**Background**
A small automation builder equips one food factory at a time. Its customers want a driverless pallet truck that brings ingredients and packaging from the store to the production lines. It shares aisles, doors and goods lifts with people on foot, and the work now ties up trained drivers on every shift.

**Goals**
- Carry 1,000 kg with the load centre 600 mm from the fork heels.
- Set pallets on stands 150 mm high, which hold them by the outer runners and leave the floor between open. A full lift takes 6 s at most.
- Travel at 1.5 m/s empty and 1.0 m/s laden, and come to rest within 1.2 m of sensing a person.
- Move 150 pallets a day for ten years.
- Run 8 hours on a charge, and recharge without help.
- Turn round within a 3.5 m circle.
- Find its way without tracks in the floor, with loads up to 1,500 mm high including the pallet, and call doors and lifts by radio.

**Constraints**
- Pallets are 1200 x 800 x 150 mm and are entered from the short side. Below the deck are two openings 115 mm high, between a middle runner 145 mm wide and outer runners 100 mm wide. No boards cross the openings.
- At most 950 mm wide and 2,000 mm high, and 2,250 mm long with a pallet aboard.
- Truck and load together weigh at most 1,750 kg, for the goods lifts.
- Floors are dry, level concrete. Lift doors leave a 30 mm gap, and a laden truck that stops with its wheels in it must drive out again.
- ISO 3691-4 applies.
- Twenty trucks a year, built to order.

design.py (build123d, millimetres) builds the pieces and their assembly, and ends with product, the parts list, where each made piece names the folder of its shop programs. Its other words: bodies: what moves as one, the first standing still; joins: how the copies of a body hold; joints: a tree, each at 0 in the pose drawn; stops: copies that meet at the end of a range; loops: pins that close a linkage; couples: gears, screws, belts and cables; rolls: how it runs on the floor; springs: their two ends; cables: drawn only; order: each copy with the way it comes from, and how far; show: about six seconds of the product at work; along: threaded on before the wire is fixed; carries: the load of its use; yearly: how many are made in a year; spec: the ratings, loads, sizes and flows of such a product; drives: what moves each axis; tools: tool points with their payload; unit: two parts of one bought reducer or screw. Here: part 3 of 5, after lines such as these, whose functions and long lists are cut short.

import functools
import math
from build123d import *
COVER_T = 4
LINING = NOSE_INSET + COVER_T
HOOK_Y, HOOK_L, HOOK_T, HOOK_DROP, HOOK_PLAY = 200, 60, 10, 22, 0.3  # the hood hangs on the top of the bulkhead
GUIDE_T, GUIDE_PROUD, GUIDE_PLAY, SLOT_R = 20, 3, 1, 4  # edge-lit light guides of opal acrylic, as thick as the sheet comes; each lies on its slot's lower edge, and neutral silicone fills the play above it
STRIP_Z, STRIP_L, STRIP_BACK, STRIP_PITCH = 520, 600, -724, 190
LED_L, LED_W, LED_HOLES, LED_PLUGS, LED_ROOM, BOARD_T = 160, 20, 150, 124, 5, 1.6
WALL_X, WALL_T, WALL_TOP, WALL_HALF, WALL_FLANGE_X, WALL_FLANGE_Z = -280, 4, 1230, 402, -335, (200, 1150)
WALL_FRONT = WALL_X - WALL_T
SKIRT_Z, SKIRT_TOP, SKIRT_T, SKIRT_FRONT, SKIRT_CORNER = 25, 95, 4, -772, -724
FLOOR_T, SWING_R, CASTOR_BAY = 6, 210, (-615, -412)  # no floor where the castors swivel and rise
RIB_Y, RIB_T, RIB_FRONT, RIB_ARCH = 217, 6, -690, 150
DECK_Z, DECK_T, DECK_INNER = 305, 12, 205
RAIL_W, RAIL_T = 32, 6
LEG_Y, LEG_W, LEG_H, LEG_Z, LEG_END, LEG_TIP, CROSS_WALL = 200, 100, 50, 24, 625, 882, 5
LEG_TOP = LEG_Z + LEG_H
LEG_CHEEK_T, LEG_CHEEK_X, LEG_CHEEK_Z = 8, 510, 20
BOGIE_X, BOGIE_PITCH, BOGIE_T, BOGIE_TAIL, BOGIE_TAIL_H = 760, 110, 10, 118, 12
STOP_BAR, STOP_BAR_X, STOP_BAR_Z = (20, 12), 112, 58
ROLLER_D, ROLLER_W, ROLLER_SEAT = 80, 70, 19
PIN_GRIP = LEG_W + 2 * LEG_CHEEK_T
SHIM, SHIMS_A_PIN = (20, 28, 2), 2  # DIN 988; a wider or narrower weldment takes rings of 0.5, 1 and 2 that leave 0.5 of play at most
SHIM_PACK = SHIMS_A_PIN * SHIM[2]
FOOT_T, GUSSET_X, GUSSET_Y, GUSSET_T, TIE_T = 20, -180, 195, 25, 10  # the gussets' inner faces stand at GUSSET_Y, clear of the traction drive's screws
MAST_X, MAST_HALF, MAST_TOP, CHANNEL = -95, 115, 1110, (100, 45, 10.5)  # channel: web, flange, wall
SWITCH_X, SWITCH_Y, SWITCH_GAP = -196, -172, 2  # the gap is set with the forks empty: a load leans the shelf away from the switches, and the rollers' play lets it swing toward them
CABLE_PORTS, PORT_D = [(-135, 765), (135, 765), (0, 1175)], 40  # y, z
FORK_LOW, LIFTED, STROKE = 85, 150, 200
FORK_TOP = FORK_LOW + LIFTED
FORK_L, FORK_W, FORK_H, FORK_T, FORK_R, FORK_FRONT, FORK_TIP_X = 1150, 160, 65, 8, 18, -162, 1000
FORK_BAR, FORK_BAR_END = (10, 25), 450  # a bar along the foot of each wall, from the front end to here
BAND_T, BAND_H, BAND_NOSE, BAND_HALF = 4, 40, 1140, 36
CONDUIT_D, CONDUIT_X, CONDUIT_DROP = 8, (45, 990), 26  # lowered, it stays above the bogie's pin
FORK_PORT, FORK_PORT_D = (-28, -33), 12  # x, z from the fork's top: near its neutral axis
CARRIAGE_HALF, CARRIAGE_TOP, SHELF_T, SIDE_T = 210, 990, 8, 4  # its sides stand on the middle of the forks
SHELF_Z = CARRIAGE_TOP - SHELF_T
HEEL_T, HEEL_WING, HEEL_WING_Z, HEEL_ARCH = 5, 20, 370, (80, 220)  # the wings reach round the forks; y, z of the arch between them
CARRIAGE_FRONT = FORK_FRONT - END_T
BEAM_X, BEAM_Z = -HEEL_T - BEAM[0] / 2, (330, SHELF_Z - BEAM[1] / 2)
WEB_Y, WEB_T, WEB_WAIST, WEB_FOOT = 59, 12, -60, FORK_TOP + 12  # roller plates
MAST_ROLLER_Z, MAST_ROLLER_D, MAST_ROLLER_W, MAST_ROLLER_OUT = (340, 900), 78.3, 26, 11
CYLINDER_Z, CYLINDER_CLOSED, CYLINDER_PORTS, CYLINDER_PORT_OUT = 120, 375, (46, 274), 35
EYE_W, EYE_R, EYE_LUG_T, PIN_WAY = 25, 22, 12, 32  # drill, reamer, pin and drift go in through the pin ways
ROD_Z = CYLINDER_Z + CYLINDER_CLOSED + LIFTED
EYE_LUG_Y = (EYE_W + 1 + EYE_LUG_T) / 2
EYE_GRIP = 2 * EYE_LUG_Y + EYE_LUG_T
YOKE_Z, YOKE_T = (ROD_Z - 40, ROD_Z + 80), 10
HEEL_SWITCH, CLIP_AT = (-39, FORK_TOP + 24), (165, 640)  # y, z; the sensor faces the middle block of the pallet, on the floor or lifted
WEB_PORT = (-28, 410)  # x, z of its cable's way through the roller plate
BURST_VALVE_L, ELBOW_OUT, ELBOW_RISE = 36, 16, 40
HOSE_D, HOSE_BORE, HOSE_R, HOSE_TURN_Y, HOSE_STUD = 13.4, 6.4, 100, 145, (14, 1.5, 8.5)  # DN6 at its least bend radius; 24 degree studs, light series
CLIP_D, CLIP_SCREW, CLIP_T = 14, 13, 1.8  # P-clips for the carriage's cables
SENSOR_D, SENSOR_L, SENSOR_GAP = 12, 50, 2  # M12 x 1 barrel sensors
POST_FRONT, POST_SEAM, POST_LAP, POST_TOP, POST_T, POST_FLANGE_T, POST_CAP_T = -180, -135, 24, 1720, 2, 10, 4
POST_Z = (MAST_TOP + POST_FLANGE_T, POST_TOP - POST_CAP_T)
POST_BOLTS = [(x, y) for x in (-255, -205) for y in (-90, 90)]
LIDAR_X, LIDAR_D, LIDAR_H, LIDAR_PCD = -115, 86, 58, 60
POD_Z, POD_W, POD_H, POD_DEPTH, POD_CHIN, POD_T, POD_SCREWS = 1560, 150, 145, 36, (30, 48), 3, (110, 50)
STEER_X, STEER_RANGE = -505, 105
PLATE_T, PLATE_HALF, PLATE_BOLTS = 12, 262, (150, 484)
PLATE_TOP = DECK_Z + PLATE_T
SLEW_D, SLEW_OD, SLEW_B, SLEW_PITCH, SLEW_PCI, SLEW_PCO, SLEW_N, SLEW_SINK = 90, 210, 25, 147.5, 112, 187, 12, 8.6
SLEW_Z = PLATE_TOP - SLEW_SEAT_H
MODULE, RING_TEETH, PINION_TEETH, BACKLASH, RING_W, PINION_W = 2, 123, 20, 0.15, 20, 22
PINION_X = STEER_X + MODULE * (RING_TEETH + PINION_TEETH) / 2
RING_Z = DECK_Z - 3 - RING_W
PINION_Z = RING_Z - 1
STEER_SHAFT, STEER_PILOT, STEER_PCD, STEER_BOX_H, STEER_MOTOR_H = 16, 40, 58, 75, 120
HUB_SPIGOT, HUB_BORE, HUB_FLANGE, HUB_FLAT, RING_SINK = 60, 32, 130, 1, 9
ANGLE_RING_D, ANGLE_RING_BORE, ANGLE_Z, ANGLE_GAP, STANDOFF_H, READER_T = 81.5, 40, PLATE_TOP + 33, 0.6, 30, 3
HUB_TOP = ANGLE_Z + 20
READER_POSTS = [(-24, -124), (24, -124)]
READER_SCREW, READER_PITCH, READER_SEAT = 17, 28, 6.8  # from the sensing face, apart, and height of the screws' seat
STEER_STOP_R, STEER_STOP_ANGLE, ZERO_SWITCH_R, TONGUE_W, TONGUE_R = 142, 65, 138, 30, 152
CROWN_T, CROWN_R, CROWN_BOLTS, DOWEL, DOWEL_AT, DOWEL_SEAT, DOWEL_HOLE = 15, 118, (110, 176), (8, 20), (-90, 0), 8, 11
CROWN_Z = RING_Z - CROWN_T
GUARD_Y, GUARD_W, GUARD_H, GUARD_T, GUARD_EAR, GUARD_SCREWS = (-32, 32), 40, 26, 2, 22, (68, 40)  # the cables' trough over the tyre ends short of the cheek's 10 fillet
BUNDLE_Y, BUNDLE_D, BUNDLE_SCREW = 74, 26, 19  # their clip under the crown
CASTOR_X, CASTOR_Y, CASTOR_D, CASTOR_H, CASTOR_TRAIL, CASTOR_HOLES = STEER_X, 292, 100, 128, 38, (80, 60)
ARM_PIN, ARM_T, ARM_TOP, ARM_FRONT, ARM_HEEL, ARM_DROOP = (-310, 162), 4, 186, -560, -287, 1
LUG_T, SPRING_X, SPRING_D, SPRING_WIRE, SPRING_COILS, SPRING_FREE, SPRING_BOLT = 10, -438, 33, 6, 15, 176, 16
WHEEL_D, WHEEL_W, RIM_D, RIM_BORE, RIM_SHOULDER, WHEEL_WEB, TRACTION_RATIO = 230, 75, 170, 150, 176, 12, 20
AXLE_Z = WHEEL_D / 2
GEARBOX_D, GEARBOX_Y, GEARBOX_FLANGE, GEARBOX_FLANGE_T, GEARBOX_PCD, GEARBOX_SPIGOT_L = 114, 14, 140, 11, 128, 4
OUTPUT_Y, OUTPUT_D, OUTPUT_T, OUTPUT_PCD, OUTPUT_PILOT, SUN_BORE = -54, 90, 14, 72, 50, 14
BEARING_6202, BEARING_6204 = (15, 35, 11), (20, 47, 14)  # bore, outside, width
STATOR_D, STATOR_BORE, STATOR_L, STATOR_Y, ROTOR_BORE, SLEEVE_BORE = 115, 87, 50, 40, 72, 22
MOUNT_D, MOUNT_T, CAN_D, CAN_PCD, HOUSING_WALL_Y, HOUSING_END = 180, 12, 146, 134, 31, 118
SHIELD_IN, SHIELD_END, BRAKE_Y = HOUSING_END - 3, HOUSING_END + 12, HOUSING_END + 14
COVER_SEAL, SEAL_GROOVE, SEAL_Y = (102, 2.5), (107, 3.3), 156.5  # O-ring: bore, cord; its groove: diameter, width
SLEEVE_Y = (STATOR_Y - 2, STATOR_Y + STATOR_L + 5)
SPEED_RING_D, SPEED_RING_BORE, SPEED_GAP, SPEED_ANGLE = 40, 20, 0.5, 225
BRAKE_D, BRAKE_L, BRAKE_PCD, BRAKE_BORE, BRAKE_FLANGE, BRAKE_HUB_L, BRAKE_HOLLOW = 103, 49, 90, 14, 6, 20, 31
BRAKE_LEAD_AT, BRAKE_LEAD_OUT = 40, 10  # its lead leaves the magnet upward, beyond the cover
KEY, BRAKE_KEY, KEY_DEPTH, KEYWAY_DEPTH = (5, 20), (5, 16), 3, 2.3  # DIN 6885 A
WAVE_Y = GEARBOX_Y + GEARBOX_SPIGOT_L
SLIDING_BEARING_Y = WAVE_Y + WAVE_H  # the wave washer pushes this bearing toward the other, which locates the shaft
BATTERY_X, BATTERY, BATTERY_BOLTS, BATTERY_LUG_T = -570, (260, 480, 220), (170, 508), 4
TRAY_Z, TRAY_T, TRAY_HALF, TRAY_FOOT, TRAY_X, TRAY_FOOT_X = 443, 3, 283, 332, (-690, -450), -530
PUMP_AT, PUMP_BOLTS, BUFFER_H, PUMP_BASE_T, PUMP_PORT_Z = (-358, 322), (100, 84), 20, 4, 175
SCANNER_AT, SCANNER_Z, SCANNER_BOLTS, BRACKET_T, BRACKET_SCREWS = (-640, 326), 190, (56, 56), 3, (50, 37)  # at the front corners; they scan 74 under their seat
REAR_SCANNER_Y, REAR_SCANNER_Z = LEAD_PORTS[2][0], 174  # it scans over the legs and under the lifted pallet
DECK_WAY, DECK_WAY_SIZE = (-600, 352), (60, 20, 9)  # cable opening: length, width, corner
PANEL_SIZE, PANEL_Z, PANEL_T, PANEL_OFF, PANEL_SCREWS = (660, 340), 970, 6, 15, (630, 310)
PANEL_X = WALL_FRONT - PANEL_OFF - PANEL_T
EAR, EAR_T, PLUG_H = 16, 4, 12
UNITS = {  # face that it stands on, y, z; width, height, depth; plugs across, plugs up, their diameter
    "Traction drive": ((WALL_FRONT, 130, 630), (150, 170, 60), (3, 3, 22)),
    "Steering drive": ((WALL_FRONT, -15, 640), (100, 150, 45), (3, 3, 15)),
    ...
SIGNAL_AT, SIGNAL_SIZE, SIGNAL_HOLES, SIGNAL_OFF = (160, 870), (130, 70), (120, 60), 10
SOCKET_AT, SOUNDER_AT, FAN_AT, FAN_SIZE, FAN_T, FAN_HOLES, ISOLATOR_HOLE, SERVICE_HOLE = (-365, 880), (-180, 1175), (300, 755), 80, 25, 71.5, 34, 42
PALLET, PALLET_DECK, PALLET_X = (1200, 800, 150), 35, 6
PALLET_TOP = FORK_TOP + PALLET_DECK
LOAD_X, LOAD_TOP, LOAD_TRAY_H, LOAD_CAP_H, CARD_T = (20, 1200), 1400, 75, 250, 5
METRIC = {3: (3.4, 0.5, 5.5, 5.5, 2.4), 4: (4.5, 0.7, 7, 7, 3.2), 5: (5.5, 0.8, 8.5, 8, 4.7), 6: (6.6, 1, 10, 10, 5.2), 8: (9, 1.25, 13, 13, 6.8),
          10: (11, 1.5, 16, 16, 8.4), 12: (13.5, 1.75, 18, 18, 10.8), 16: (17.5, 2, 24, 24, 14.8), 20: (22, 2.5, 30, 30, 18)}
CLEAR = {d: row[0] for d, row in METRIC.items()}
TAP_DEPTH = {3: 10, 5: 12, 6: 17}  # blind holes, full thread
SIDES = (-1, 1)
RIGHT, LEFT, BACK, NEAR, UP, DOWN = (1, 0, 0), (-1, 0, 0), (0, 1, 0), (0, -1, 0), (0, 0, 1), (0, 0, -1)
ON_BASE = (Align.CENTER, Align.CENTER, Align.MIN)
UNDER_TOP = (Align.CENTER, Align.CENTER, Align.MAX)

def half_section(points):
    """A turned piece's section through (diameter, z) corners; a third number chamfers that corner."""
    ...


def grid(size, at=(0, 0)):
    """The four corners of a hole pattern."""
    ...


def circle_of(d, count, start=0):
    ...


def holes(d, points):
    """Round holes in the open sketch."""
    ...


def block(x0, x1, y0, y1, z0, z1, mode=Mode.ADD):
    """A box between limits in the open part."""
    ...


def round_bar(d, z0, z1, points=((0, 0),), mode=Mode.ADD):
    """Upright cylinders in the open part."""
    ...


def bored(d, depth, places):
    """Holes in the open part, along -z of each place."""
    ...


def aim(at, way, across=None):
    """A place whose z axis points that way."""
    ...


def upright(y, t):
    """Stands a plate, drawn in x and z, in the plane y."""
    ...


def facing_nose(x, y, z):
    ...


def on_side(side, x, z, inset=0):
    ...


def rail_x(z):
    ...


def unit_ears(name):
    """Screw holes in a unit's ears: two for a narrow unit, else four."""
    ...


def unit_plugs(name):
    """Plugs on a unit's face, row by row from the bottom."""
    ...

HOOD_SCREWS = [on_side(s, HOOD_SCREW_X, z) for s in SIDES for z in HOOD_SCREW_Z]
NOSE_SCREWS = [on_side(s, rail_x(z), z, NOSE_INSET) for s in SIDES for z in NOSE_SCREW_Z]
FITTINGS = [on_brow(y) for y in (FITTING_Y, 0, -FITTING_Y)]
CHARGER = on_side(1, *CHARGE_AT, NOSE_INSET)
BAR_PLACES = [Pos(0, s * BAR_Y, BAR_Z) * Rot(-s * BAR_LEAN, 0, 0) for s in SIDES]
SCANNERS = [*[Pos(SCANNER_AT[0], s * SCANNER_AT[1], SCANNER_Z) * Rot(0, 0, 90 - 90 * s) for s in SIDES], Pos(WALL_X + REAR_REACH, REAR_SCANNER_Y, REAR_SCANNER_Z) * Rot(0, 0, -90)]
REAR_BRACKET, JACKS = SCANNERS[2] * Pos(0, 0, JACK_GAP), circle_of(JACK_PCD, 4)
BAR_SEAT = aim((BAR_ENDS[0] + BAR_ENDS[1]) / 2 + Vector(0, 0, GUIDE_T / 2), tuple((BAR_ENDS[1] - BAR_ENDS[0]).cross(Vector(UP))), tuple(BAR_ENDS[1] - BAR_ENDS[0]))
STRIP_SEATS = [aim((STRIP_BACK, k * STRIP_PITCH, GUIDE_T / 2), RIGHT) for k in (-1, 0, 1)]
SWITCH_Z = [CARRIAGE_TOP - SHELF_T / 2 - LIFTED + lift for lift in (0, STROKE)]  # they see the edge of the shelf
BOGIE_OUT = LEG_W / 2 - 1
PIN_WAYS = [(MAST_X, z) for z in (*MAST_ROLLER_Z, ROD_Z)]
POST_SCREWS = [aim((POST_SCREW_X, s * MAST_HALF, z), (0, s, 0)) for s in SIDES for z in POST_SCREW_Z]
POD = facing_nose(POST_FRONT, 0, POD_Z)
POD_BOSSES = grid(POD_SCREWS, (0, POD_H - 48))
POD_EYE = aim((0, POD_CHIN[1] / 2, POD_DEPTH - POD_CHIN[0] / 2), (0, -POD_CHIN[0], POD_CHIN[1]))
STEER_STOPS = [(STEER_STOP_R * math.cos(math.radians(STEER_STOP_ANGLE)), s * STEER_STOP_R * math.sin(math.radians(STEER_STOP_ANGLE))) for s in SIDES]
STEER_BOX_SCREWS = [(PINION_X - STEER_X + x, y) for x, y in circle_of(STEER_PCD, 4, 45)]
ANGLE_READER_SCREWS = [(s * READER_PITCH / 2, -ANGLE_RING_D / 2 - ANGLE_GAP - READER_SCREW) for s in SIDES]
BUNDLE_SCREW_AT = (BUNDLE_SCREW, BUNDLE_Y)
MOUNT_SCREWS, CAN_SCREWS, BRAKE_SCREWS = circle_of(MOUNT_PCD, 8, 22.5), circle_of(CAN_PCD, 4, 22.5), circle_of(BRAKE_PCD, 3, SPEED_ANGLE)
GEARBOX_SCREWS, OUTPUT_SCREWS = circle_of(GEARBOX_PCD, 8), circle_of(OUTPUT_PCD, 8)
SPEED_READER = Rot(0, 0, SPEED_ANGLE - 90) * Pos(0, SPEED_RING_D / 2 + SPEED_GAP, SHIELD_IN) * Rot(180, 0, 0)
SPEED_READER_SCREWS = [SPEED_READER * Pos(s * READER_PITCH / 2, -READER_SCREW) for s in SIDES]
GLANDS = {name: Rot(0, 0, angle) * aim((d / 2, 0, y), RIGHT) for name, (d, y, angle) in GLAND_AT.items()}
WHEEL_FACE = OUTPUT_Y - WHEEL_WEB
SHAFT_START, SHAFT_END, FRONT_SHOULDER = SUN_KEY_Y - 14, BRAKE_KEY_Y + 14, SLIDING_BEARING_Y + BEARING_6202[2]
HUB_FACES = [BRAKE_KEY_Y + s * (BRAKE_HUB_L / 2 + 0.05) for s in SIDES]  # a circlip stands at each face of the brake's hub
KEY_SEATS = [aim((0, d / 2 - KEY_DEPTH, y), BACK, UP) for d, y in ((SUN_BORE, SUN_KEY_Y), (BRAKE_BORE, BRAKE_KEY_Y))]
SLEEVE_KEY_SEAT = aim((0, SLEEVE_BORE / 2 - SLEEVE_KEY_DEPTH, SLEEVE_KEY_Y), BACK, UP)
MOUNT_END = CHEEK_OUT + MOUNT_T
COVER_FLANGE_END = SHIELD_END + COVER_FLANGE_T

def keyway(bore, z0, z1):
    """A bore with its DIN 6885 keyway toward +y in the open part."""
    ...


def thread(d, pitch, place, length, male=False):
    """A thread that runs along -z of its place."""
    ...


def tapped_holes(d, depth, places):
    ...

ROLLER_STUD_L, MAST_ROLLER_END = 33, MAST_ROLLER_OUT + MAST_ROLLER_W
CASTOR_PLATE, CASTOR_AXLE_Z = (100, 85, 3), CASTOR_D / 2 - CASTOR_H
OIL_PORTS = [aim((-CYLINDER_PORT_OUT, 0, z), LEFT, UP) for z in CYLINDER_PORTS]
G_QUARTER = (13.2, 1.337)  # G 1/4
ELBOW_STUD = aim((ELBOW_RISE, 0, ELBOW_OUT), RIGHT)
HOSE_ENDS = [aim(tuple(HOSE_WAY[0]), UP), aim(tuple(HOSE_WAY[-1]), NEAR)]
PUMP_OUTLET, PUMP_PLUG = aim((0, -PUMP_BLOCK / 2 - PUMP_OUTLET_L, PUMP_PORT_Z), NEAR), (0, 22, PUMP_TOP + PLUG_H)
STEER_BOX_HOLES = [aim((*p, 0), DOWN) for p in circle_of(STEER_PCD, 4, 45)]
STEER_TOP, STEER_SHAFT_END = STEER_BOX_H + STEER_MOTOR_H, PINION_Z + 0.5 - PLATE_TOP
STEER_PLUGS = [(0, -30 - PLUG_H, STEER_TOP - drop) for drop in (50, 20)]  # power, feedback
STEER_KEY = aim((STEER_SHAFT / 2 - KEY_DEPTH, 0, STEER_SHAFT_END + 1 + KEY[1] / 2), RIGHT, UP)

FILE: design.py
def make_steering_gearmotor():
    with BuildPart() as case:
        with BuildSketch(Plane.XY.offset(STEER_BOX_H)):
            RectangleRounded(60, 60, 8)
        extrude(amount=STEER_MOTOR_H)
        round_bar(70, 0, STEER_BOX_H)
        round_bar(STEER_PILOT - 0.03, -5, 0)
        with Locations(*[aim(p, NEAR) for p in STEER_PLUGS]):
            Cylinder(8, PLUG_H, align=UNDER_TOP)
        round_bar(20.1, -5, 20, mode=Mode.SUBTRACT)
        round_bar(30.1, 10, 20, mode=Mode.SUBTRACT)
        bored(5, 12, STEER_BOX_HOLES)
    return case.part


def make_steering_shaft():
    with BuildPart() as shaft:
        round_bar(30, 10.1, 19.9)
        round_bar(20, PINION_Z + PINION_W - PLATE_TOP, 19)
        round_bar(STEER_SHAFT - 0.02, STEER_SHAFT_END, 0)
        round_bar(6, STEER_SHAFT_END, STEER_SHAFT_END + 16, mode=Mode.SUBTRACT)
        with BuildSketch(Plane(STEER_KEY)):
            SlotOverall(KEY[1], KEY[0])
        extrude(amount=KEY[0], mode=Mode.SUBTRACT)
    return shaft.part


RING_H, READER = 18, (35, 25, 10)


def ring_set_screw(hub):
    return aim((hub / 2, 0, RING_H - 4), RIGHT)


def make_encoder_ring(d, bore, hub, set_screw):
    with BuildPart() as ring:
        round_bar(d, 0, READER[2])
        round_bar(hub, 0, RING_H)
        round_bar(bore, 0, RING_H, mode=Mode.SUBTRACT)
        bored(set_screw, hub / 2, [ring_set_screw(hub)])
    return ring.part

def make_encoder_reader():  # its sensing face lies on y = 0
    screws = [(s * READER_PITCH / 2, -READER_SCREW) for s in SIDES]
    with BuildPart() as reader:
        block(-READER[0] / 2, READER[0] / 2, -READER[1], 0, 0, READER[2])
        round_bar(CLEAR[3], 0, READER[2], screws, Mode.SUBTRACT)
        round_bar(5.8, READER_SEAT, READER[2], screws, Mode.SUBTRACT)
    return reader.part


SUN_D, OUTPUT_END = 25, OUTPUT_Y + OUTPUT_T
GEARBOX_SEAT = GEARBOX_Y - GEARBOX_FLANGE_T
OUTPUT_HOLES = [aim((*p, OUTPUT_Y), DOWN) for p in OUTPUT_SCREWS]


def make_gearbox_case():
    spigot = BEARING_6202[1] - 0.03
    with BuildPart() as case:
        revolve(half_section([(60.1, OUTPUT_END + 0.5), (GEARBOX_D, OUTPUT_END + 0.5, 1), (GEARBOX_D, GEARBOX_SEAT), (GEARBOX_FLANGE, GEARBOX_SEAT, 0.5), (GEARBOX_FLANGE, GEARBOX_Y, 0.5), (spigot, GEARBOX_Y),
                              (spigot, WAVE_Y, 0.3), (SUN_D + 0.1, WAVE_Y), (SUN_D + 0.1, 0.1), (32.1, 0.1), (32.1, -6.1), (SUN_D + 0.1, -6.1), (SUN_D + 0.1, -19.9), (80.1, -19.9), (80.1, -32.1), (60.1, -32.1)]), Axis.Z)
        round_bar(CLEAR[6], GEARBOX_SEAT, GEARBOX_Y, GEARBOX_SCREWS, Mode.SUBTRACT)
    return case.part


def make_gearbox_output():
    with BuildPart() as output:
        revolve(half_section([(0, OUTPUT_Y - 6), (OUTPUT_PILOT - 0.03, OUTPUT_Y - 6, 0.5), (OUTPUT_PILOT - 0.03, OUTPUT_Y), (OUTPUT_D, OUTPUT_Y, 0.5), (OUTPUT_D, OUTPUT_END), (60, OUTPUT_END), (60, -32), (80, -32), (80, -20),
                              (SUN_D + 0.1, -20), (SUN_D + 0.1, -28.1), (0, -28.1)]), Axis.Z)
        bored(8, OUTPUT_T, OUTPUT_HOLES)
    return output.part


def make_gearbox_input():
    with BuildPart() as sun:
        round_bar(SUN_D, -28, WAVE_Y - 2)
        round_bar(32, -6, 0)
        keyway(SUN_BORE, SHAFT_START - 2, WAVE_Y)
    return sun.part


def make_tyre():
    with BuildPart() as tyre:
        round_bar(WHEEL_D, -WHEEL_W / 2, WHEEL_W / 2)
        fillet(tyre.edges().filter_by(GeomType.CIRCLE), 6)
        round_bar(RIM_D - 0.08, -WHEEL_W / 2, WHEEL_W / 2, mode=Mode.SUBTRACT)
    return tyre.part


WINDING_H = 6.5


def make_motor_stator():
    with BuildPart() as stator:
        round_bar(STATOR_D, 0, STATOR_L)
        round_bar(109.4, -WINDING_H, STATOR_L + WINDING_H)
        round_bar(STATOR_BORE, -WINDING_H, STATOR_L + WINDING_H, mode=Mode.SUBTRACT)
    return stator.part


BRAKE_LEAD = aim((0, -BRAKE_D / 2 - BRAKE_LEAD_OUT, BRAKE_LEAD_AT), NEAR)


def make_brake_body():
    gap = BRAKE_FLANGE + 7.2  # the disc turns between flange and magnet
    with BuildPart() as body:
        for z0, z1 in ((0, BRAKE_FLANGE), (gap, BRAKE_L)):
            revolve(half_section([(BRAKE_HOLLOW, z0), (BRAKE_D, z0, 1), (BRAKE_D, z1, 1), (BRAKE_HOLLOW, z1)]), Axis.Z)
        round_bar(9, 0, BRAKE_L, BRAKE_SCREWS)
        with Locations(BRAKE_LEAD):
            Cylinder(4.5, BRAKE_LEAD_OUT + 1, align=UNDER_TOP)  # the potted lead's sleeve
        round_bar(5.3, 0, BRAKE_L, BRAKE_SCREWS, Mode.SUBTRACT)
    return body.part


def make_brake_rotor():
    with BuildPart() as rotor:
        round_bar(79, BRAKE_FLANGE + 0.1, BRAKE_FLANGE + 7.1)
        round_bar(BRAKE_HOLLOW - 1, BRAKE_FLANGE, BRAKE_FLANGE + BRAKE_HUB_L)
        keyway(BRAKE_BORE, BRAKE_FLANGE, BRAKE_FLANGE + BRAKE_HUB_L)
    return rotor.part


def make_brake_cap():  # its rim lies on z = 0; the bore squeezes its skirt by 0.5
    with BuildPart() as cap:
        revolve(half_section([(0, 2), (BRAKE_HOLLOW + 4, 2, 1), (BRAKE_HOLLOW + 4, 0), (BRAKE_HOLLOW + 1, 0), (BRAKE_HOLLOW + 1, -6, 1), (BRAKE_HOLLOW - 4, -6), (BRAKE_HOLLOW - 4, 0), (0, 0)]), Axis.Z)
    return cap.part


def make_o_ring(bore, cord):
    with BuildPart() as ring:
        Torus((bore + cord) / 2, cord / 2)
    return ring.part


BATTERY_TERMINALS = [(90, y, BATTERY[2] + PLUG_H) for y in (-200, -140, -80)]  # plus, minus, data


def make_battery():
    with BuildPart() as battery:
        Box(*BATTERY, align=ON_BASE)
        fillet(battery.edges().filter_by(Axis.Z), 8)
        with BuildSketch():
            RectangleRounded(BATTERY_BOLTS[0] + 30, BATTERY_BOLTS[1] + 28, 8)
            holes(CLEAR[6], grid(BATTERY_BOLTS))
        extrude(amount=BATTERY_LUG_T)
        round_bar(22, BATTERY[2], BATTERY[2] + PLUG_H, [p[:2] for p in BATTERY_TERMINALS])
    return battery.part


def make_unit(name):
    """A cased device with two ears on its back and its plugs on its face."""
    _, (w, h, depth), (_, _, plug_d) = UNITS[name]
    with BuildPart() as unit:
        Box(w, h, depth, align=ON_BASE)
        chamfer(unit.edges().group_by(Axis.Z)[-1], 2)
        with BuildSketch():
            RectangleRounded(w, h + 2 * EAR, 4)
            holes(CLEAR[4], unit_ears(name))
        extrude(amount=EAR_T)
        round_bar(plug_d, depth, depth + PLUG_H, unit_plugs(name))
    return unit.part


def make_isolator():
    with BuildPart() as switch:
        add(make_unit("Isolator"))
        round_bar(12.1, 0, 10, mode=Mode.SUBTRACT)
        round_bar(24.1, 6, 12, mode=Mode.SUBTRACT)
    return switch.part


def make_service_socket():
    with BuildPart() as socket:
        add(make_unit("Service socket"))
        round_bar(SERVICE_HOLE - 1, -WALL_T - 22, 0)  # its capped mouth stands out through the bulkhead
        chamfer(socket.edges().sort_by(Axis.Z)[0], 2)
    return socket.part


def make_isolator_knob():
    with BuildPart() as knob:
        round_bar(24, -12, -6)  # its cam
        round_bar(12, -6, 0)
        round_bar(ISOLATOR_HOLE - 2, 0, WALL_T + 6)
        block(-4, 4, -15, 15, 0, WALL_T + 26)
    return knob.part


def make_fan():
    with BuildPart() as fan:
        with BuildSketch():
            RectangleRounded(FAN_SIZE, FAN_SIZE, 4)
            holes(76.4, [(0, 0)])
            holes(4.3, grid((FAN_HOLES, FAN_HOLES)))
        extrude(amount=FAN_T)
        round_bar(35, 0, FAN_T)
        with PolarLocations(28, 4):
            Box(22, 3, 3, align=ON_BASE)  # struts
        with Locations((0, 0, 14)):
            with PolarLocations(26, 7):
                Box(21, 20, 1.2, rotation=(40, 0, 0))  # blades
    return fan.part


def make_sensor():  # it looks along +z from z = 0
    with BuildPart() as sensor:
        round_bar(SENSOR_D, -SENSOR_L, 0)
        chamfer(sensor.edges().filter_by(GeomType.CIRCLE), 0.5)
    return sensor.part


SCANNER_HOLES = [Pos(*p) for p in grid(SCANNER_BOLTS)]


def make_scanner():
    with BuildPart() as scanner:
        with BuildSketch():
            RectangleRounded(80, 80, 10)
        extrude(amount=-55)
        with Locations((0, 0, -55)):
            Cone(30, 35, 38, align=UNDER_TOP)  # the window, all round
        round_bar(14, 0, PLUG_H)
        bored(5, TAP_DEPTH[5], SCANNER_HOLES)
    return scanner.part


# ================================================================ bought units that show

LIDAR_HOLES = [aim((*p, 0), DOWN) for p in circle_of(LIDAR_PCD, 4, 45)]
PANEL_DEPTH, POD_CAMERA_DEPTH = 45, 26


def make_lidar():
    with BuildPart() as lidar:
        revolve(half_section([(0, 0), (LIDAR_D, 0), (LIDAR_D, 18, 1), (LIDAR_D - 5, 18), (LIDAR_D - 5, LIDAR_H - 12), (LIDAR_D, LIDAR_H - 12, 1), (LIDAR_D, LIDAR_H, 3), (0, LIDAR_H)]), Axis.Z)
        round_bar(14, -PLUG_H, 0)
        bored(4, 8, LIDAR_HOLES)
    return lidar.part


def make_panel_device(d, height, face_d, depth=PANEL_DEPTH):
    """A device for a 22 hole (IEC 60947-5-1): a collar with a sunk face, its thread and its contacts."""
    with BuildPart() as device:
        round_bar(d, 0, height)
        fillet(device.edges().sort_by(Axis.Z)[-1], min(height - 2, (d - face_d) / 2 - 1))
        round_bar(face_d, height - 2, height, mode=Mode.SUBTRACT)
        round_bar(22, -13, 0)
        round_bar(19, -depth, 0)
    return device.part


def make_stop_head():
    with BuildPart() as head:
        round_bar(40, 20, 39)
        fillet(head.edges().sort_by(Axis.Z)[-1], 9)
        round_bar(18, 9, 20)
    return head.part


# ================================================================ what it carries

def make_pallet():  # EN 13698 footprint, three runners
    length, width, height = PALLET
    with BuildPart() as pallet:
        block(0, length, -width / 2, width / 2, -PALLET_DECK, 0)
        for y, w in ((50 - width / 2, 100), (0, 145), (width / 2 - 50, 100)):
            block(0, length, y - w / 2, y + w / 2, -height, 25 - height)
            for x in (0, (length - 145) / 2, length - 145):
                block(x, x + 145, y - w / 2, y + w / 2, -height, 0)
    return pallet.part


def make_cartons():
    half = PALLET[1] / 2 - CARD_T
    with BuildPart() as stack:
        block(LOAD_X[0] + CARD_T, LOAD_X[1] - CARD_T, -half, half, PALLET_TOP + CARD_T, LOAD_TOP - CARD_T)
    return stack.part


def make_card_tray(height):
    with BuildPart() as tray:
        block(*LOAD_X, -PALLET[1] / 2, PALLET[1] / 2, 0, height)
        block(LOAD_X[0] + CARD_T, LOAD_X[1] - CARD_T, CARD_T - PALLET[1] / 2, PALLET[1] / 2 - CARD_T, CARD_T, height, Mode.SUBTRACT)
    return tray.part


# ================================================================ pieces and where their copies go

PIECES, PLACES, FASTENERS = {}, {}, {}
S235, S355, ALLOY, C45, ALUMINIUM = "mild steel S235", "structural steel S355", "alloy steel 42CrMo4", "steel C45", "aluminium 6061-T6"
BLACK, YELLOW, ZINC, BLACKENED, MACHINED, ANODISED = "#161618 paint", "#f5b800 plastic", "zinc steel", "blackened steel", "aluminium", "black anodised aluminium"


def made(name, material, finish, places, threads=None):
    PIECES[name] = {"folder": name.lower().replace(" ", "_"), "material": material, "finish": finish, **({"threads": threads} if threads else {})}
    PLACES[name] = places


def bought(name, sold_as, material, finish, grams, places, **more):
    PIECES[name] = {"bought": sold_as, "material": material, "finish": finish, "grams": grams, **more}
    PLACES[name] = places


def standard(name, sold_as, places, **more):
    PIECES[name], PLACES[name], FASTENERS[name] = {"bought": sold_as, **more}, places, sold_as


def lifted(by, places):
    return [place * Pos(0, 0, by) for place in places]


def behind(by, places):
    """Seats on the far side of what is so thick."""
    return [place * FLIPPED for place in lifted(-by, places)]


def grommet(name, sold_as, grams, places):
    bought(name, sold_as, "rubber", "black rubber", grams, places, flexible=True)


def at_points(frame, points, z=0):
    return [frame * Pos(*p, z) for p in points]


def across(y, t, frame=Location()):
    """A plate of thickness t, stood up on each side at that distance."""
    return [frame * upright(s * y, t) for s in SIDES]


HERE, TURNED, FLIPPED = Location(), Rot(0, 0, 180), Rot(180, 0, 0)
LEGS = [Pos(0, s * LEG_Y, 0) for s in SIDES]
BOGIES = [Pos(BOGIE_X, s * LEG_Y, ROLLER_D / 2) for s in SIDES]
ROLLERS = [bogie * Pos(s * BOGIE_PITCH / 2, 0, 0) * Rot(-90, 0, 0) for bogie in BOGIES for s in SIDES]
ARMS = [Pos(0, s * CASTOR_Y, 0) for s in SIDES]
ARM_PIVOTS = [arm * Pos(ARM_PIN[0], 0, ARM_PIN[1]) for arm in ARMS]
CASTORS = [arm * Pos(CASTOR_X, 0, CASTOR_H) for arm in ARMS]
CYLINDER, ROD_EYE = Pos(MAST_X, 0, CYLINDER_Z), Pos(MAST_X, 0, ROD_Z)
FORKS = [leg * Pos(0, 0, FORK_TOP) for leg in LEGS]
MAST_ROLLERS = [aim((MAST_X, s * (WEB_Y + WEB_T / 2), z), (0, s, 0)) for s in SIDES for z in MAST_ROLLER_Z]
STEER = Pos(STEER_X, 0, 0)
GEARMOTOR = Pos(PINION_X, 0, PLATE_TOP)
PINION_TURN = Rot(0, 0, 180 / PINION_TEETH)
AXLE = Pos(STEER_X, 0, AXLE_Z) * Rot(-90, 0, 0)
BRAKE = AXLE * Pos(0, 0, BRAKE_Y)
BATTERY_PLACE, PUMP = Pos(BATTERY_X, 0, TRAY_Z), Pos(*PUMP_AT, DECK_Z + BUFFER_H)
PANEL, SIGNAL_BOARD = facing_nose(PANEL_X + PANEL_T, 0, PANEL_Z), facing_nose(PANEL_X - SIGNAL_OFF, *SIGNAL_AT)
FAN, LIDAR = facing_nose(WALL_FRONT, *FAN_AT), Pos(LIDAR_X, 0, POST_TOP)
BARS, STRIP = [place * upright(0, GUIDE_T) for place in BAR_PLACES], Pos(0, 0, STRIP_Z - GUIDE_T / 2)
BLUE_SEATS, GREEN_SEATS = [bar * BAR_SEAT for bar in BARS], [STRIP * seat for seat in STRIP_SEATS]
SOCKET, SOUNDER = (aim((WALL_X, *at), RIGHT) for at in (SOCKET_AT, SOUNDER_AT))
CONDUIT_Y, CONDUIT_Z = LEG_Y - FORK_W / 2 + FORK_T + CONDUIT_D / 2, FORK_TOP - CONDUIT_DROP

# ---- covers, lights and post
made("Hood", "ABS", YELLOW, [HERE])
made("Hood hook", "ABS", YELLOW, across(HOOK_Y, HOOK_T))
made("Nose", "ABS", "#141416 plastic", [HERE])
made("Blue lens", "acrylic", "#1420c8 plastic", [HERE])
made("Light bar", "acrylic", "#c8dcff plastic", BARS)
made("Status strip", "acrylic", "#d8ffe8 plastic", [STRIP])
made("Blue LED board", "FR4", "white plastic", [seat * Pos(0, 0, BOARD_T) * FLIPPED for seat in BLUE_SEATS])
made("Green LED board", "FR4", "white plastic", [seat * Pos(0, 0, BOARD_T) * FLIPPED for seat in GREEN_SEATS])
made("Post flange", S235, BLACK, [Pos(0, 0, MAST_TOP)])
made("Post shell", S235, BLACK, [HERE])
made("Post cap", S235, BLACK, [Pos(0, 0, POST_Z[1])])
made("Post cover", S235, BLACK, [HERE])
made("Pod", "PA12", "#f5b800 paint", [POD])
bought("Lens tape", "double-sided foam tape 6 x 1", "foam", "black rubber", 3, [HERE])
for cover, seats, length, colour in (("Hood", HOOD_SCREWS, 16, "#f5b800"), ("Nose", NOSE_SCREWS, 12, "#141416")):
    bought(f"{cover} washer", "sealing washer 6 x 12 x 1.5, EPDM", "rubber", f"{colour} rubber", 0.2, seats)
    standard(f"{cover} screw", f"ISO7380 M6x{length}", lifted(1.3, seats), finish=f"{colour} paint")  # it squeezes the washer, which spares the ABS
standard("Hood nut", "CLINCH M6", behind(COVER_T + WALL_T, HOOD_SCREWS))
standard("Blue board screw", "ISO4762 M3x8", [p for seat in BLUE_SEATS for p in at_points(seat, [(s * LED_HOLES / 2, 0) for s in SIDES], BOARD_T)])
standard("Green board screw", "ISO4762 M3x8", [p for seat in GREEN_SEATS for p in at_points(seat, [(s * LED_HOLES / 2, 0) for s in SIDES], BOARD_T)])
standard("Post bolt", "ISO4017 M8x20", at_points(HERE, POST_BOLTS, POST_Z[0]))
standard("Post screw", "ISO7380 M4x8", POST_SCREWS, finish=BLACKENED)
standard("Post nut", "CLINCH M4", behind(2 * POST_T, POST_SCREWS))
standard("Pod screw", "TAPPING 4.2x13", [p * FLIPPED for p in at_points(POD, POD_BOSSES, -POST_T)])
standard("Lidar screw", "ISO4762 M4x10", [LIDAR * p * Pos(0, 0, POST_CAP_T) for p in LIDAR_HOLES])
bought("Lidar", "navigation lidar 360 deg, Ethernet with power, 8 W", "aluminium", "black plastic", 520, [LIDAR], threads=tapped_holes(4, 8, LIDAR_HOLES))

BUSHING = [thread(22, 1.5, Pos(0, 0, -0.5), 12.5, male=True)]
PANEL_NUT = ("thin panel nut M22x1.5, hexagon 27, 3 thick, brass", "brass", "nickel", 7)
NUT_THREAD = [thread(22, 1.5, Pos(0, 0, 3), 3)]
bought("Key switch", "key switch for a 22 hole, 2 positions, 60 V 3 A", "PA6", "black plastic", 70, FITTINGS[:1], threads=BUSHING)
bought("Brow camera", "panel camera with dome, Ethernet with power, 3 W", "PC", "black plastic", 140, FITTINGS[1:2], threads=BUSHING)
bought("Start button", "push button for a 22 hole, 1 NO, 24 V", "PA6", "white plastic", 45, FITTINGS[2:], threads=BUSHING)
bought("Pod camera", "panel camera, Ethernet with power, 3 W", "PC", "black plastic", 60, [POD * POD_EYE], threads=BUSHING)
bought("Brow nut", *PANEL_NUT, [p * Pos(0, 0, -COVER_T - 0.06) * FLIPPED for p in FITTINGS], threads=NUT_THREAD)
bought("Pod nut", *PANEL_NUT, [POD * POD_EYE * Pos(0, 0, -POD_T) * FLIPPED], threads=NUT_THREAD)
grommet("Post grommet", "rubber grommet for a 40 mm hole, 40 x 32, 2 mm panel", 7, [facing_nose(POST_FRONT, *CABLE_PORTS[2])])

# ---- chassis
CASTOR_LUG_Y = PIN_GRIP / 2 - ARM_T - 1 - LUG_T / 2
made("Bulkhead", S235, BLACK, [HERE])
made("Leg", S355, BLACK, [leg * Pos(WALL_X, 0, LEG_Z + LEG_H / 2) for leg in LEGS])
made("Cross tube", S355, BLACK, [Pos(WALL_X + LEG_W / 2, LEG_W / 2 - LEG_Y, LEG_Z + LEG_H / 2) * Rot(0, 0, 90)])
made("Leg cheek", S355, BLACK, [p for leg in LEGS for p in across((LEG_W + LEG_CHEEK_T) / 2, LEG_CHEEK_T, leg)])
made("Stop bar", S235, BLACK, [leg * Pos(BOGIE_X + s * STOP_BAR_X, 0, STOP_BAR_Z) for leg in LEGS for s in SIDES])
made("Mast foot", S355, BLACK, [Pos(0, 0, LEG_TOP)])
made("Gusset", S355, BLACK, across(GUSSET_Y + GUSSET_T / 2, GUSSET_T))
made("Mast channel", S355, BLACK, [Pos(MAST_X, s * MAST_HALF, 0) * turn for s, turn in zip(SIDES, (HERE, TURNED))])
made("Foot lug", S355, BLACK, across(EYE_LUG_Y, EYE_LUG_T, CYLINDER))
made("Mast tie", S235, BLACK, [Pos(0, 0, MAST_TOP - TIE_T)])
made("Switch rail", S235, BLACK, [aim((SWITCH_X, 0, 0), RIGHT)], [thread(SENSOR_D, 1, Pos(SWITCH_Y, z, WALL_T), WALL_T) for z in SWITCH_Z])
made("Castor lug", S235, BLACK, [p for pivot in ARM_PIVOTS for p in across(CASTOR_LUG_Y, LUG_T, pivot)])
made("Floor plate", S235, BLACK, [Pos(0, 0, SKIRT_TOP - FLOOR_T)])
made("Skirt stay", S235, BLACK, [Pos(0, 0, SKIRT_TOP) * FLIPPED, Pos(0, 0, SKIRT_TOP - FLOOR_T)])
made("Skirt", S355, BLACK, [HERE])
made("Rib", S235, BLACK, across(RIB_Y, RIB_T))
made("Nose rail", S235, BLACK, [on_side(-1, rail_x(0), 0, LINING + RAIL_T), on_side(1, rail_x(0), 0, LINING) * FLIPPED])
made("Deck", S235, BLACK, [Pos(0, 0, DECK_Z) * FLIPPED, Pos(0, 0, DECK_Z - DECK_T)], tapped_holes(SPRING_BOLT, DECK_T, [Pos(SPRING_X, CASTOR_Y, DECK_T)]))
grommet("Deck trim", "push-in rubber edge trim for an opening 60 x 20 in 12 mm plate", 6, [Pos(DECK_WAY[0], s * DECK_WAY[1], DECK_Z) for s in SIDES])

# ---- running gear
BUSH = ("wrapped composite bush 20 x 23 x 10", "steel with PTFE lining", "tin-plated steel", 7.6)
CASTOR = "swivel castor with polyurethane wheel 100 x 32, height 128, holes 80 x 60, 150 kg"
ROLLER_BEARINGS = [roller * turn * Pos(0, 0, ROLLER_SEAT) for roller in ROLLERS for turn in (FLIPPED, HERE)]
made("Bogie plate", S355, ZINC, [p for bogie in BOGIES for p in across(BOGIE_OUT - BOGIE_T / 2, BOGIE_T, bogie)])
made("Roller axle", ALLOY, BLACKENED, ROLLERS)
made("Roller spacer", C45, BLACKENED, lifted(BEARING_6204[2], ROLLER_BEARINGS))
made("Pivot pin", ALLOY, BLACKENED, [pivot * aim((0, s * PIN_GRIP / 2, 0), (0, s, 0)) for pivots in (BOGIES, ARM_PIVOTS) for s, pivot in zip(SIDES, pivots)])
made("Cylinder pin", ALLOY, BLACKENED, [eye * aim((0, -EYE_GRIP / 2, 0), NEAR) for eye in (CYLINDER, ROD_EYE)])
made("Castor arm", S235, BLACK, ARMS)
made("Castor spring", "spring steel", ZINC, [arm * Pos(SPRING_X, 0, CASTOR_H + ARM_T) for arm in ARMS])
bought("Load roller", "pallet truck roller 80 x 70, polyurethane on steel, seats 47", "polyurethane", "#2a2420 rubber", 760, ROLLERS)
standard("Roller bearing outer", "BEARING 6204", ROLLER_BEARINGS)
standard("Roller bearing inner", "BEARING 6204", ROLLER_BEARINGS)
bought("Bogie bush", *BUSH, PLACES["Bogie plate"])
bought("Castor bush", *BUSH, PLACES["Castor lug"])
PIN_TAILS = behind(PIN_GRIP, PLACES["Pivot pin"]) + behind(EYE_GRIP, PLACES["Cylinder pin"])
bought("Shim", "shim ring 20 x 28 x 2, steel, DIN 988", "steel", "bright steel", 4.7, [tail * Pos(0, 0, k * SHIM[2]) for tail in PIN_TAILS for k in range(SHIMS_A_PIN)])
bought("Circlip", "shaft circlip DIN 471 20 x 1.2, groove 19 x 1.3", "spring steel", "blackened spring steel", 1.3, lifted(SHIM_PACK + 0.25, PIN_TAILS))
bought("Castor plate", CASTOR, ZINC, ZINC, 295, CASTORS)
bought("Castor fork", CASTOR, ZINC, ZINC, 304, CASTORS)
bought("Castor wheel", CASTOR, "polyurethane", "dark grey rubber", 198, [castor * Pos(CASTOR_TRAIL, 0, CASTOR_AXLE_Z) * Rot(-90, 0, 0) for castor in CASTORS])
standard("Castor bolt", "ISO4017 M8x20", [p for castor in CASTORS for p in at_points(castor, grid(CASTOR_HOLES), ARM_T)])
standard("Castor nut", "ISO7040 M8", [p * FLIPPED for p in lifted(-ARM_T - CASTOR_PLATE[2], PLACES["Castor bolt"])])
standard("Spring bolt", f"ISO4017 M{SPRING_BOLT}x200", [arm * Pos(SPRING_X, 0, CASTOR_H - ARM_DROOP) * FLIPPED for arm in ARMS])
standard("Spring nut", f"ISO4032 M{SPRING_BOLT}", [arm * Pos(SPRING_X, 0, DECK_Z) for arm in ARMS])

# ---- carriage and lift
COMBINED_ROLLER, OIL_CYLINDER = "combined mast roller 78.3 with stud M20 and eccentric side roller", "hydraulic lift cylinder, bore 40, rod 25, stroke 200, eyes 20, 180 bar"
OIL_HOSE = "hydraulic hose assembly DN6, 2 x M14 x 1.5 (L), 600 mm, 225 bar"
PORT_THREAD = [thread(*G_QUARTER, HERE, 8, male=True)]
made("Fork", S355, BLACK, FORKS)
made("Fork bar", S355, BLACK, [fork * Pos(0, s * (FORK_W / 2 - FORK_T - FORK_BAR[0] / 2), FORK_BAR[1] / 2 - FORK_H) for fork in FORKS for s in SIDES])
made("Fork tip", S355, BLACK, lifted(-FORK_T, FORKS))
made("Tip band", S235, BLACK, lifted(-FORK_T - BAND_H, FORKS), [thread(SENSOR_D, 1, aim((BAND_NOSE, 0, BAND_H / 2), RIGHT), BAND_T)])
made("Conduit", S235, BLACK, [aim((0, s * CONDUIT_Y, CONDUIT_Z), RIGHT) for s in SIDES])
made("Heel plate", S355, BLACK, [aim((-HEEL_T, 0, 0), RIGHT)], [thread(SENSOR_D, 1, Pos(*HEEL_SWITCH, HEEL_T), HEEL_T)])
made("End plate", S355, BLACK, [leg * aim((CARRIAGE_FRONT, 0, 0), RIGHT) for leg in LEGS])
made("Carriage side", S355, BLACK, across(LEG_Y, SIDE_T))
made("Carriage beam", S355, BLACK, [aim((BEAM_X, 0, z), NEAR) for z in BEAM_Z])
made("Carriage shelf", S355, BLACK, [Pos(0, 0, SHELF_Z)])
made("Roller plate", S355, BLACK, across(WEB_Y, WEB_T))
made("Yoke plate", S235, BLACK, [Pos(0, 0, z) for z in (YOKE_Z[0] - YOKE_T, YOKE_Z[1])])
made("Lift lug", S355, BLACK, across(EYE_LUG_Y, EYE_LUG_T))
bought("Mast roller", COMBINED_ROLLER, "bearing steel", "ground steel", 620, MAST_ROLLERS)
bought("Roller stud", COMBINED_ROLLER, "steel", BLACKENED, 620, MAST_ROLLERS, threads=[thread(20, 2.5, Pos(0, 0, -WEB_T), ROLLER_STUD_L - WEB_T, male=True)])
standard("Stud nut", "ISO4032 M20", [p * FLIPPED for p in lifted(-WEB_T, MAST_ROLLERS)])
bought("Cylinder barrel", OIL_CYLINDER, "steel", "grey paint", 2583, [CYLINDER], threads=[thread(*G_QUARTER, p, 12) for p in OIL_PORTS])
bought("Cylinder rod", OIL_CYLINDER, "steel, hard chromed", "chrome", 1660, [CYLINDER * Pos(0, 0, LIFTED)])
bought("Burst valve", "hose burst valve G 1/4, male and female, closes at 12 l/min, 350 bar", "steel", ZINC, 65, [CYLINDER * OIL_PORTS[0]],
       threads=[*PORT_THREAD, thread(*G_QUARTER, Pos(0, 0, BURST_VALVE_L), 12)])
bought("Hose elbow", "adjustable hydraulic elbow G 1/4 to M14 x 1.5 (L)", "steel", ZINC, 90, lifted(BURST_VALVE_L, PLACES["Burst valve"]),
       threads=[*PORT_THREAD, thread(*HOSE_STUD[:2], ELBOW_STUD, HOSE_STUD[2], male=True)])
bought("Hose", OIL_HOSE, "rubber with wire braid", "black rubber", 123, [HERE], flexible=True)
bought("Hose end", OIL_HOSE, ZINC, ZINC, 62, HOSE_ENDS, threads=[thread(*HOSE_STUD[:2], Pos(0, 0, HOSE_STUD[2]), HOSE_STUD[2])])
bought("Breather", "sintered breather G 1/4", "brass", "brass", 18, [CYLINDER * OIL_PORTS[1]], threads=PORT_THREAD)
bought("Power unit", "hydraulic power unit 48 V 800 W, 3 l/min, relief 110 bar, with tank, check valve, lowering solenoid with hand override and flow limiter", "steel", "dark grey paint", 9500, [PUMP],
       threads=[thread(*HOSE_STUD[:2], PUMP_OUTLET, HOSE_STUD[2], male=True)])
bought("Pump buffer", "rubber buffer mount 30 x 20 M8, stud 20 mm and tapped hole", "steel and rubber", "black rubber", 44, at_points(PUMP, grid(PUMP_BOLTS), -BUFFER_H),
       threads=[thread(8, 1.25, HERE, 20, male=True), thread(8, 1.25, Pos(0, 0, BUFFER_H), 9)])
standard("Pump screw", "ISO4762 M8x12", at_points(PUMP, grid(PUMP_BOLTS), PUMP_BASE_T))
bought("Cable clip", "one-hole cable clamp, steel, for a 10 mm bundle, M4", ZINC, ZINC, 6.5, [facing_nose(-HEEL_T, s * CLIP_AT[0], CLIP_AT[1]) for s in SIDES])
standard("Clip screw", "ISO4762 M4x6", [clip * Pos(CLIP_SCREW, 0, CLIP_T) for clip in PLACES["Cable clip"]])
FORK_PORTS = [fork * aim((FORK_PORT[0], -s * FORK_W / 2, FORK_PORT[1]), (0, -s, 0)) for s, fork in zip(SIDES, FORKS)]

grommet("Fork grommet", "push-in rubber grommet, hole 12, bore 8, for 8 mm plate", 2, FORK_PORTS)
grommet("Fork blank", "push-in rubber blanking grommet, hole 12, for 8 mm plate", 2, behind(FORK_W, FORK_PORTS))
grommet("Web grommet", "push-in rubber grommet, hole 12, bore 8, for 12 mm plate", 2, [aim((WEB_PORT[0], -WEB_Y - WEB_T / 2, WEB_PORT[1]), NEAR)])
grommet("Side blank", "push-in rubber blanking grommet, hole 32, for 4 mm plate", 9, [aim((x, s * (LEG_Y + SIDE_T / 2), z), (0, s, 0)) for s in SIDES for x, z in PIN_WAYS])

# ---- barrel sensors in tapped M12 x 1 holes, each with a lock nut
BARREL = [thread(SENSOR_D, 1, HERE, SENSOR_L, male=True)]
SENSOR_SEATS = {"Lift switch": [aim((SWITCH_X + WALL_T, SWITCH_Y, z), RIGHT) for z in SWITCH_Z], "Heel sensor": [aim((-HEEL_T, *HEEL_SWITCH), LEFT)],
                "Fork sensor": [fork * aim((BAND_NOSE, 0, -FORK_T - BAND_H / 2), RIGHT) for fork in FORKS], "Zero switch": [STEER * Pos(-ZERO_SWITCH_R, 0, PLATE_TOP)]}
INDUCTIVE, OPTICAL = "inductive proximity switch M12 x 1, flush, sensing distance 4, 24 V", "photoelectric sensor M12 x 1, diffuse, 24 V"
bought("Lift switch", INDUCTIVE, "brass", "nickel", 30, [aim((CARRIAGE_FRONT - SWITCH_GAP, SWITCH_Y, z), RIGHT) for z in SWITCH_Z], threads=BARREL)
bought("Zero switch", INDUCTIVE, "brass", "nickel", 30, [STEER * Pos(-ZERO_SWITCH_R, 0, RING_Z + SENSOR_GAP) * FLIPPED], threads=BARREL)
bought("Heel sensor", OPTICAL, "brass", "nickel", 30, [aim((0, *HEEL_SWITCH), RIGHT)], threads=BARREL)
bought("Fork sensor", OPTICAL, "brass", "nickel", 30, lifted(8, SENSOR_SEATS["Fork sensor"]), threads=BARREL)
for name, seats in SENSOR_SEATS.items():
    standard(f"{name} nut", "ISO4035 M12x1", seats)

# ---- steering
SLEWING, GEARMOTOR_NAME = "bolted crossed roller bearing 90 x 210 x 25, static 76.8 kN", "servo gearmotor 48 V 400 W, 1.27 N m, planetary 35:1, with encoder"
ANGLE_ENCODER = "absolute magnetic ring encoder, bore 40, 18 bit, two safe channels, with reader, gap 0.3 to 0.9"
SPEED_ENCODER = "incremental magnetic ring encoder, bore 20, 16384 steps, two safe channels, with reader"
ANGLE_HUB, SPEED_HUB, PARALLEL_KEY = 56, 30, ("parallel key DIN6885 A 5 x 5 x 20, steel C45", C45, "steel", 3.7)
PINION, CROWN = Pos(PINION_X, 0, 0) * PINION_TURN, STEER * Pos(0, 0, CROWN_Z)
made("Drive plate", S355, ZINC, [STEER * Pos(0, 0, DECK_Z)], [*tapped_holes(12, PLATE_T, at_points(HERE, STEER_STOPS, PLATE_T)), thread(SENSOR_D, 1, Pos(-ZERO_SWITCH_R, 0, PLATE_T), PLATE_T)])
made("Steering hub", C45, BLACKENED, [STEER])
made("Ring gear", ALLOY, BLACKENED, [STEER * Pos(0, 0, RING_Z)])
made("Pinion", ALLOY, BLACKENED, [PINION * Pos(0, 0, PINION_Z)])
made("Stop sleeve", C45, BLACKENED, at_points(STEER, STEER_STOPS, RING_Z))
made("Reader plate", S235, ZINC, [STEER * Pos(0, 0, PLATE_TOP + STANDOFF_H)])
made("Crown", S355, BLACK, [CROWN])
made("Cable guard", S235, ZINC, [CROWN])
bought("Slewing outer ring", SLEWING, "bearing steel", "ground steel", 3041, [STEER * Pos(0, 0, SLEW_Z)])
bought("Slewing inner ring", SLEWING, "bearing steel", "ground steel", 1859, [STEER * Pos(0, 0, SLEW_Z)], threads=tapped_holes(8, SLEW_B, at_points(HERE, circle_of(SLEW_PCI, SLEW_N), SLEW_B)))
bought("Steering gearmotor", GEARMOTOR_NAME, "aluminium", "black paint", 2900, [GEARMOTOR], threads=tapped_holes(5, 12, STEER_BOX_HOLES))
bought("Steering shaft", GEARMOTOR_NAME, "steel", "steel", 150, [GEARMOTOR * PINION_TURN], threads=tapped_holes(6, 16, [aim((0, 0, STEER_SHAFT_END), DOWN)]))
bought("Pinion key", *PARALLEL_KEY, [GEARMOTOR * PINION_TURN * STEER_KEY])
bought("Pinion washer", "extra large washer ISO7094 M6, 22 x 2", "steel", ZINC, 5.4, [PINION * Pos(0, 0, PINION_Z) * FLIPPED])
bought("Angle ring", ANGLE_ENCODER, "steel", BLACKENED, 390, [STEER * Pos(0, 0, ANGLE_Z)], threads=tapped_holes(4, (ANGLE_HUB - ANGLE_RING_BORE) / 2, [ring_set_screw(ANGLE_HUB)]))
bought("Angle reader", ANGLE_ENCODER, "zinc", "zinc", 32, [STEER * Pos(0, -ANGLE_RING_D / 2 - ANGLE_GAP, ANGLE_Z)])


def standoffs(name, d, height, stud, grams, places):
    bought(name, f"male-female hexagon standoff M{d} x {height} + {stud}, {METRIC[d][3]} across flats, brass", "brass", "brass", grams, places,
           threads=[thread(d, METRIC[d][1], HERE, stud, male=True), thread(d, METRIC[d][1], Pos(0, 0, height), 2 * d)])


standoffs("Reader standoff", 6, STANDOFF_H, 10, 22, at_points(STEER, READER_POSTS, PLATE_TOP))
standard("Plate bolt", "ISO4762 M12x25", at_points(STEER, grid(PLATE_BOLTS), PLATE_TOP))
standard("Slewing screw", "ISO4762 M8x25", at_points(STEER, circle_of(SLEW_PCO, SLEW_N), SLEW_Z + SLEW_B - SLEW_SINK))
standard("Hub screw", "ISO4762 M8x40", [p * FLIPPED for p in at_points(STEER, circle_of(SLEW_PCI, SLEW_N), RING_Z + RING_SINK)])
standard("Gearmotor screw", "ISO10642 M5x20", [p * FLIPPED for p in at_points(STEER, STEER_BOX_SCREWS, DECK_Z)])
standard("Pinion screw", "ISO4762 M6x16", lifted(2, PLACES["Pinion washer"]))
standard("Stop screw", "ISO4762 M12x35", [p * FLIPPED for p in at_points(STEER, STEER_STOPS, RING_Z)])
standard("Angle set screw", "ISO4026 M4x8", [PLACES["Angle ring"][0] * ring_set_screw(ANGLE_HUB - 2 * HUB_FLAT)])
standard("Reader plate screw", "ISO4762 M6x12", at_points(STEER, READER_POSTS, ANGLE_Z))
standard("Angle reader screw", "ISO4762 M3x10", at_points(STEER, ANGLE_READER_SCREWS, ANGLE_Z + READER_SEAT))
standard("Crown bolt", "ISO4762 M10x30", [p * FLIPPED for p in at_points(STEER, grid(CROWN_BOLTS), CROWN_Z)])
bought("Crown dowel", "parallel pin ISO2338 8 m6 x 20", "steel", "ground steel", 7.8, [STEER * Pos(*DOWEL_AT, RING_Z - DOWEL_SEAT)])
bought("Hub bush", "flanged nylon bush 28 x 32 x 12, flange 38 x 2", "PA6", "black plastic", 3.5, [STEER * Pos(0, 0, HUB_TOP)])
bought("Bundle clip", "one-hole cable clamp, rubber-lined steel, for a 22 mm bundle, M5", ZINC, ZINC, 12, [CROWN * Pos(0, BUNDLE_Y, 0) * FLIPPED])
standard("Guard screw", "ISO4762 M5x12", [p * FLIPPED for p in at_points(CROWN, grid(GUARD_SCREWS), -GUARD_T) + at_points(CROWN, [BUNDLE_SCREW_AT], -CLIP_T)])

# ---- traction
GEARBOX = "planetary wheel gearbox 20:1, 280 N m, flange output on its own taper roller bearings, wheel load 10 kN, sealed at both ends, greased for life"
MOTOR, SPRING_BRAKE = "frameless servo motor 115 x 50, 48 V 1570 W, 5 N m, 3000 rpm, Hall sensors", "spring-applied brake 8 N m, 24 V 25 W, potted coil, bore 14, 103 x 49, flange"
SHAFT_BEARINGS = [AXLE * Pos(0, 0, SLIDING_BEARING_Y), AXLE * Pos(0, 0, HOUSING_END)]
made("Wheel cheek", S355, BLACK, [AXLE])
made("Wheel hub", C45, BLACKENED, [AXLE])
made("Rotor shaft", ALLOY, "steel", [AXLE])
made("Rotor sleeve", ALUMINIUM, MACHINED, [AXLE * Rot(0, 0, 90)])
for name in ("Motor housing", "End shield", "Brake cover"):
    made(name, ALUMINIUM, ANODISED, [AXLE])
bought("Gearbox case", GEARBOX, "steel", "steel", 3700, [AXLE])
bought("Gearbox output", GEARBOX, "steel", "steel", 1350, [AXLE], threads=tapped_holes(8, OUTPUT_T, OUTPUT_HOLES))
bought("Gearbox input", GEARBOX, "steel", "steel", 140, [AXLE])
bought("Tyre", "press-on tyre 230 x 75, polyurethane on a steel band, for a 170 rim", "polyurethane", "#2a2420 rubber", 3300, [AXLE])
standard("Shaft bearing outer", "BEARING 6202", SHAFT_BEARINGS)
standard("Shaft bearing inner", "BEARING 6202", SHAFT_BEARINGS)
bought("Motor stator", MOTOR, "silicon steel and copper", "copper", 1470, [AXLE * Pos(0, 0, STATOR_Y)])
bought("Motor rotor", MOTOR, "steel with magnets", "nickel", 683, [AXLE * Pos(0, 0, SLEEVE_Y[0])])
bought("Shaft key", *PARALLEL_KEY, [AXLE * KEY_SEATS[0]])
bought("Brake key", "parallel key DIN6885 A 5 x 5 x 16, steel C45", C45, "steel", 2.9, [AXLE * KEY_SEATS[1]])
bought("Hub circlip", "shaft circlip DIN 471 14 x 1, groove 13.4 x 1.1", "spring steel", "blackened spring steel", 0.6, lifted(0.05, [AXLE * Pos(0, 0, y) * turn for y, turn in zip(HUB_FACES, (FLIPPED, HERE))]))
bought("Sleeve key", "parallel key DIN6885 A 6 x 6 x 20, steel C45", C45, "steel", 5.3, [AXLE * SLEEVE_KEY_SEAT])
bought("Wave washer", "wave spring washer for bearing 6202, 34.6 x 29 x 0.4, 60 N", "spring steel", "bright steel", 0.9, [AXLE * Pos(0, 0, WAVE_Y)], flexible=True)
bought("Brake body", SPRING_BRAKE, "steel", ZINC, 1790, [BRAKE])
bought("Brake rotor", SPRING_BRAKE, "steel with linings", BLACKENED, 150, [BRAKE])
bought("Brake cap", "sealing cap for a 31 bore, NBR", "rubber", "black rubber", 3.5, [BRAKE * Pos(0, 0, BRAKE_L)])
standard("Cover seal", f"ORING {COVER_SEAL[0]}x{COVER_SEAL[1]}", [AXLE * Pos(0, 0, SEAL_Y)])
bought("Speed ring", SPEED_ENCODER, "steel", BLACKENED, 95, [AXLE * Pos(0, 0, SHIELD_IN - 0.5) * FLIPPED], threads=tapped_holes(3, (SPEED_HUB - SPEED_RING_BORE) / 2, [ring_set_screw(SPEED_HUB)]))
bought("Speed reader", SPEED_ENCODER, "zinc", "zinc", 32, [AXLE * SPEED_READER])
bought("Motor gland", "cable gland M20 x 1.5, cable 7 to 13 mm, nylon, IP68", "PA6", "light grey plastic", 13, [AXLE * GLANDS["motor"]], threads=[thread(20, 1.5, HERE, 8, male=True)])
standard("Lead gland", "GLAND M12", [AXLE * GLANDS["encoder"]])
standard("Cheek screw", "ISO4762 M8x30", at_points(AXLE, MOUNT_SCREWS, MOUNT_END))
standard("Gearbox screw", "ISO4762 M6x25", [p * FLIPPED for p in at_points(AXLE, GEARBOX_SCREWS, GEARBOX_SEAT)])
standard("Output screw", "ISO4762 M8x25", [p * FLIPPED for p in at_points(AXLE, OUTPUT_SCREWS, WHEEL_FACE)])
standard("Motor screw", "ISO4762 M6x35", at_points(AXLE, CAN_SCREWS, COVER_FLANGE_END))
standard("Brake screw", "ISO4762 M5x60", at_points(BRAKE, BRAKE_SCREWS, BRAKE_L))
standard("Speed set screw", "ISO4026 M3x5", [PLACES["Speed ring"][0] * ring_set_screw(SPEED_HUB)])
standard("Speed reader screw", "ISO4762 M3x12", [AXLE * p for p in lifted(READER_SEAT, SPEED_READER_SCREWS)])

# ---- battery, scanners, charging contacts and electrics
EMERGENCY_STOP = "emergency stop button for a 22 hole, 40 mm head, twist release, 2 NC"
made("Battery tray", S235, BLACK, [HERE])
made("Scanner bracket", S235, BLACK, SCANNERS[:2])
made("Rear bracket", S235, BLACK, [REAR_BRACKET])
for name in ("Scanner guard", "Scanner bumper"):
    made(name, S355, BLACK, [Pos(WALL_X, REAR_SCANNER_Y, 0)])
made("Charging block", "acetal (POM)", "black plastic", [CHARGER])
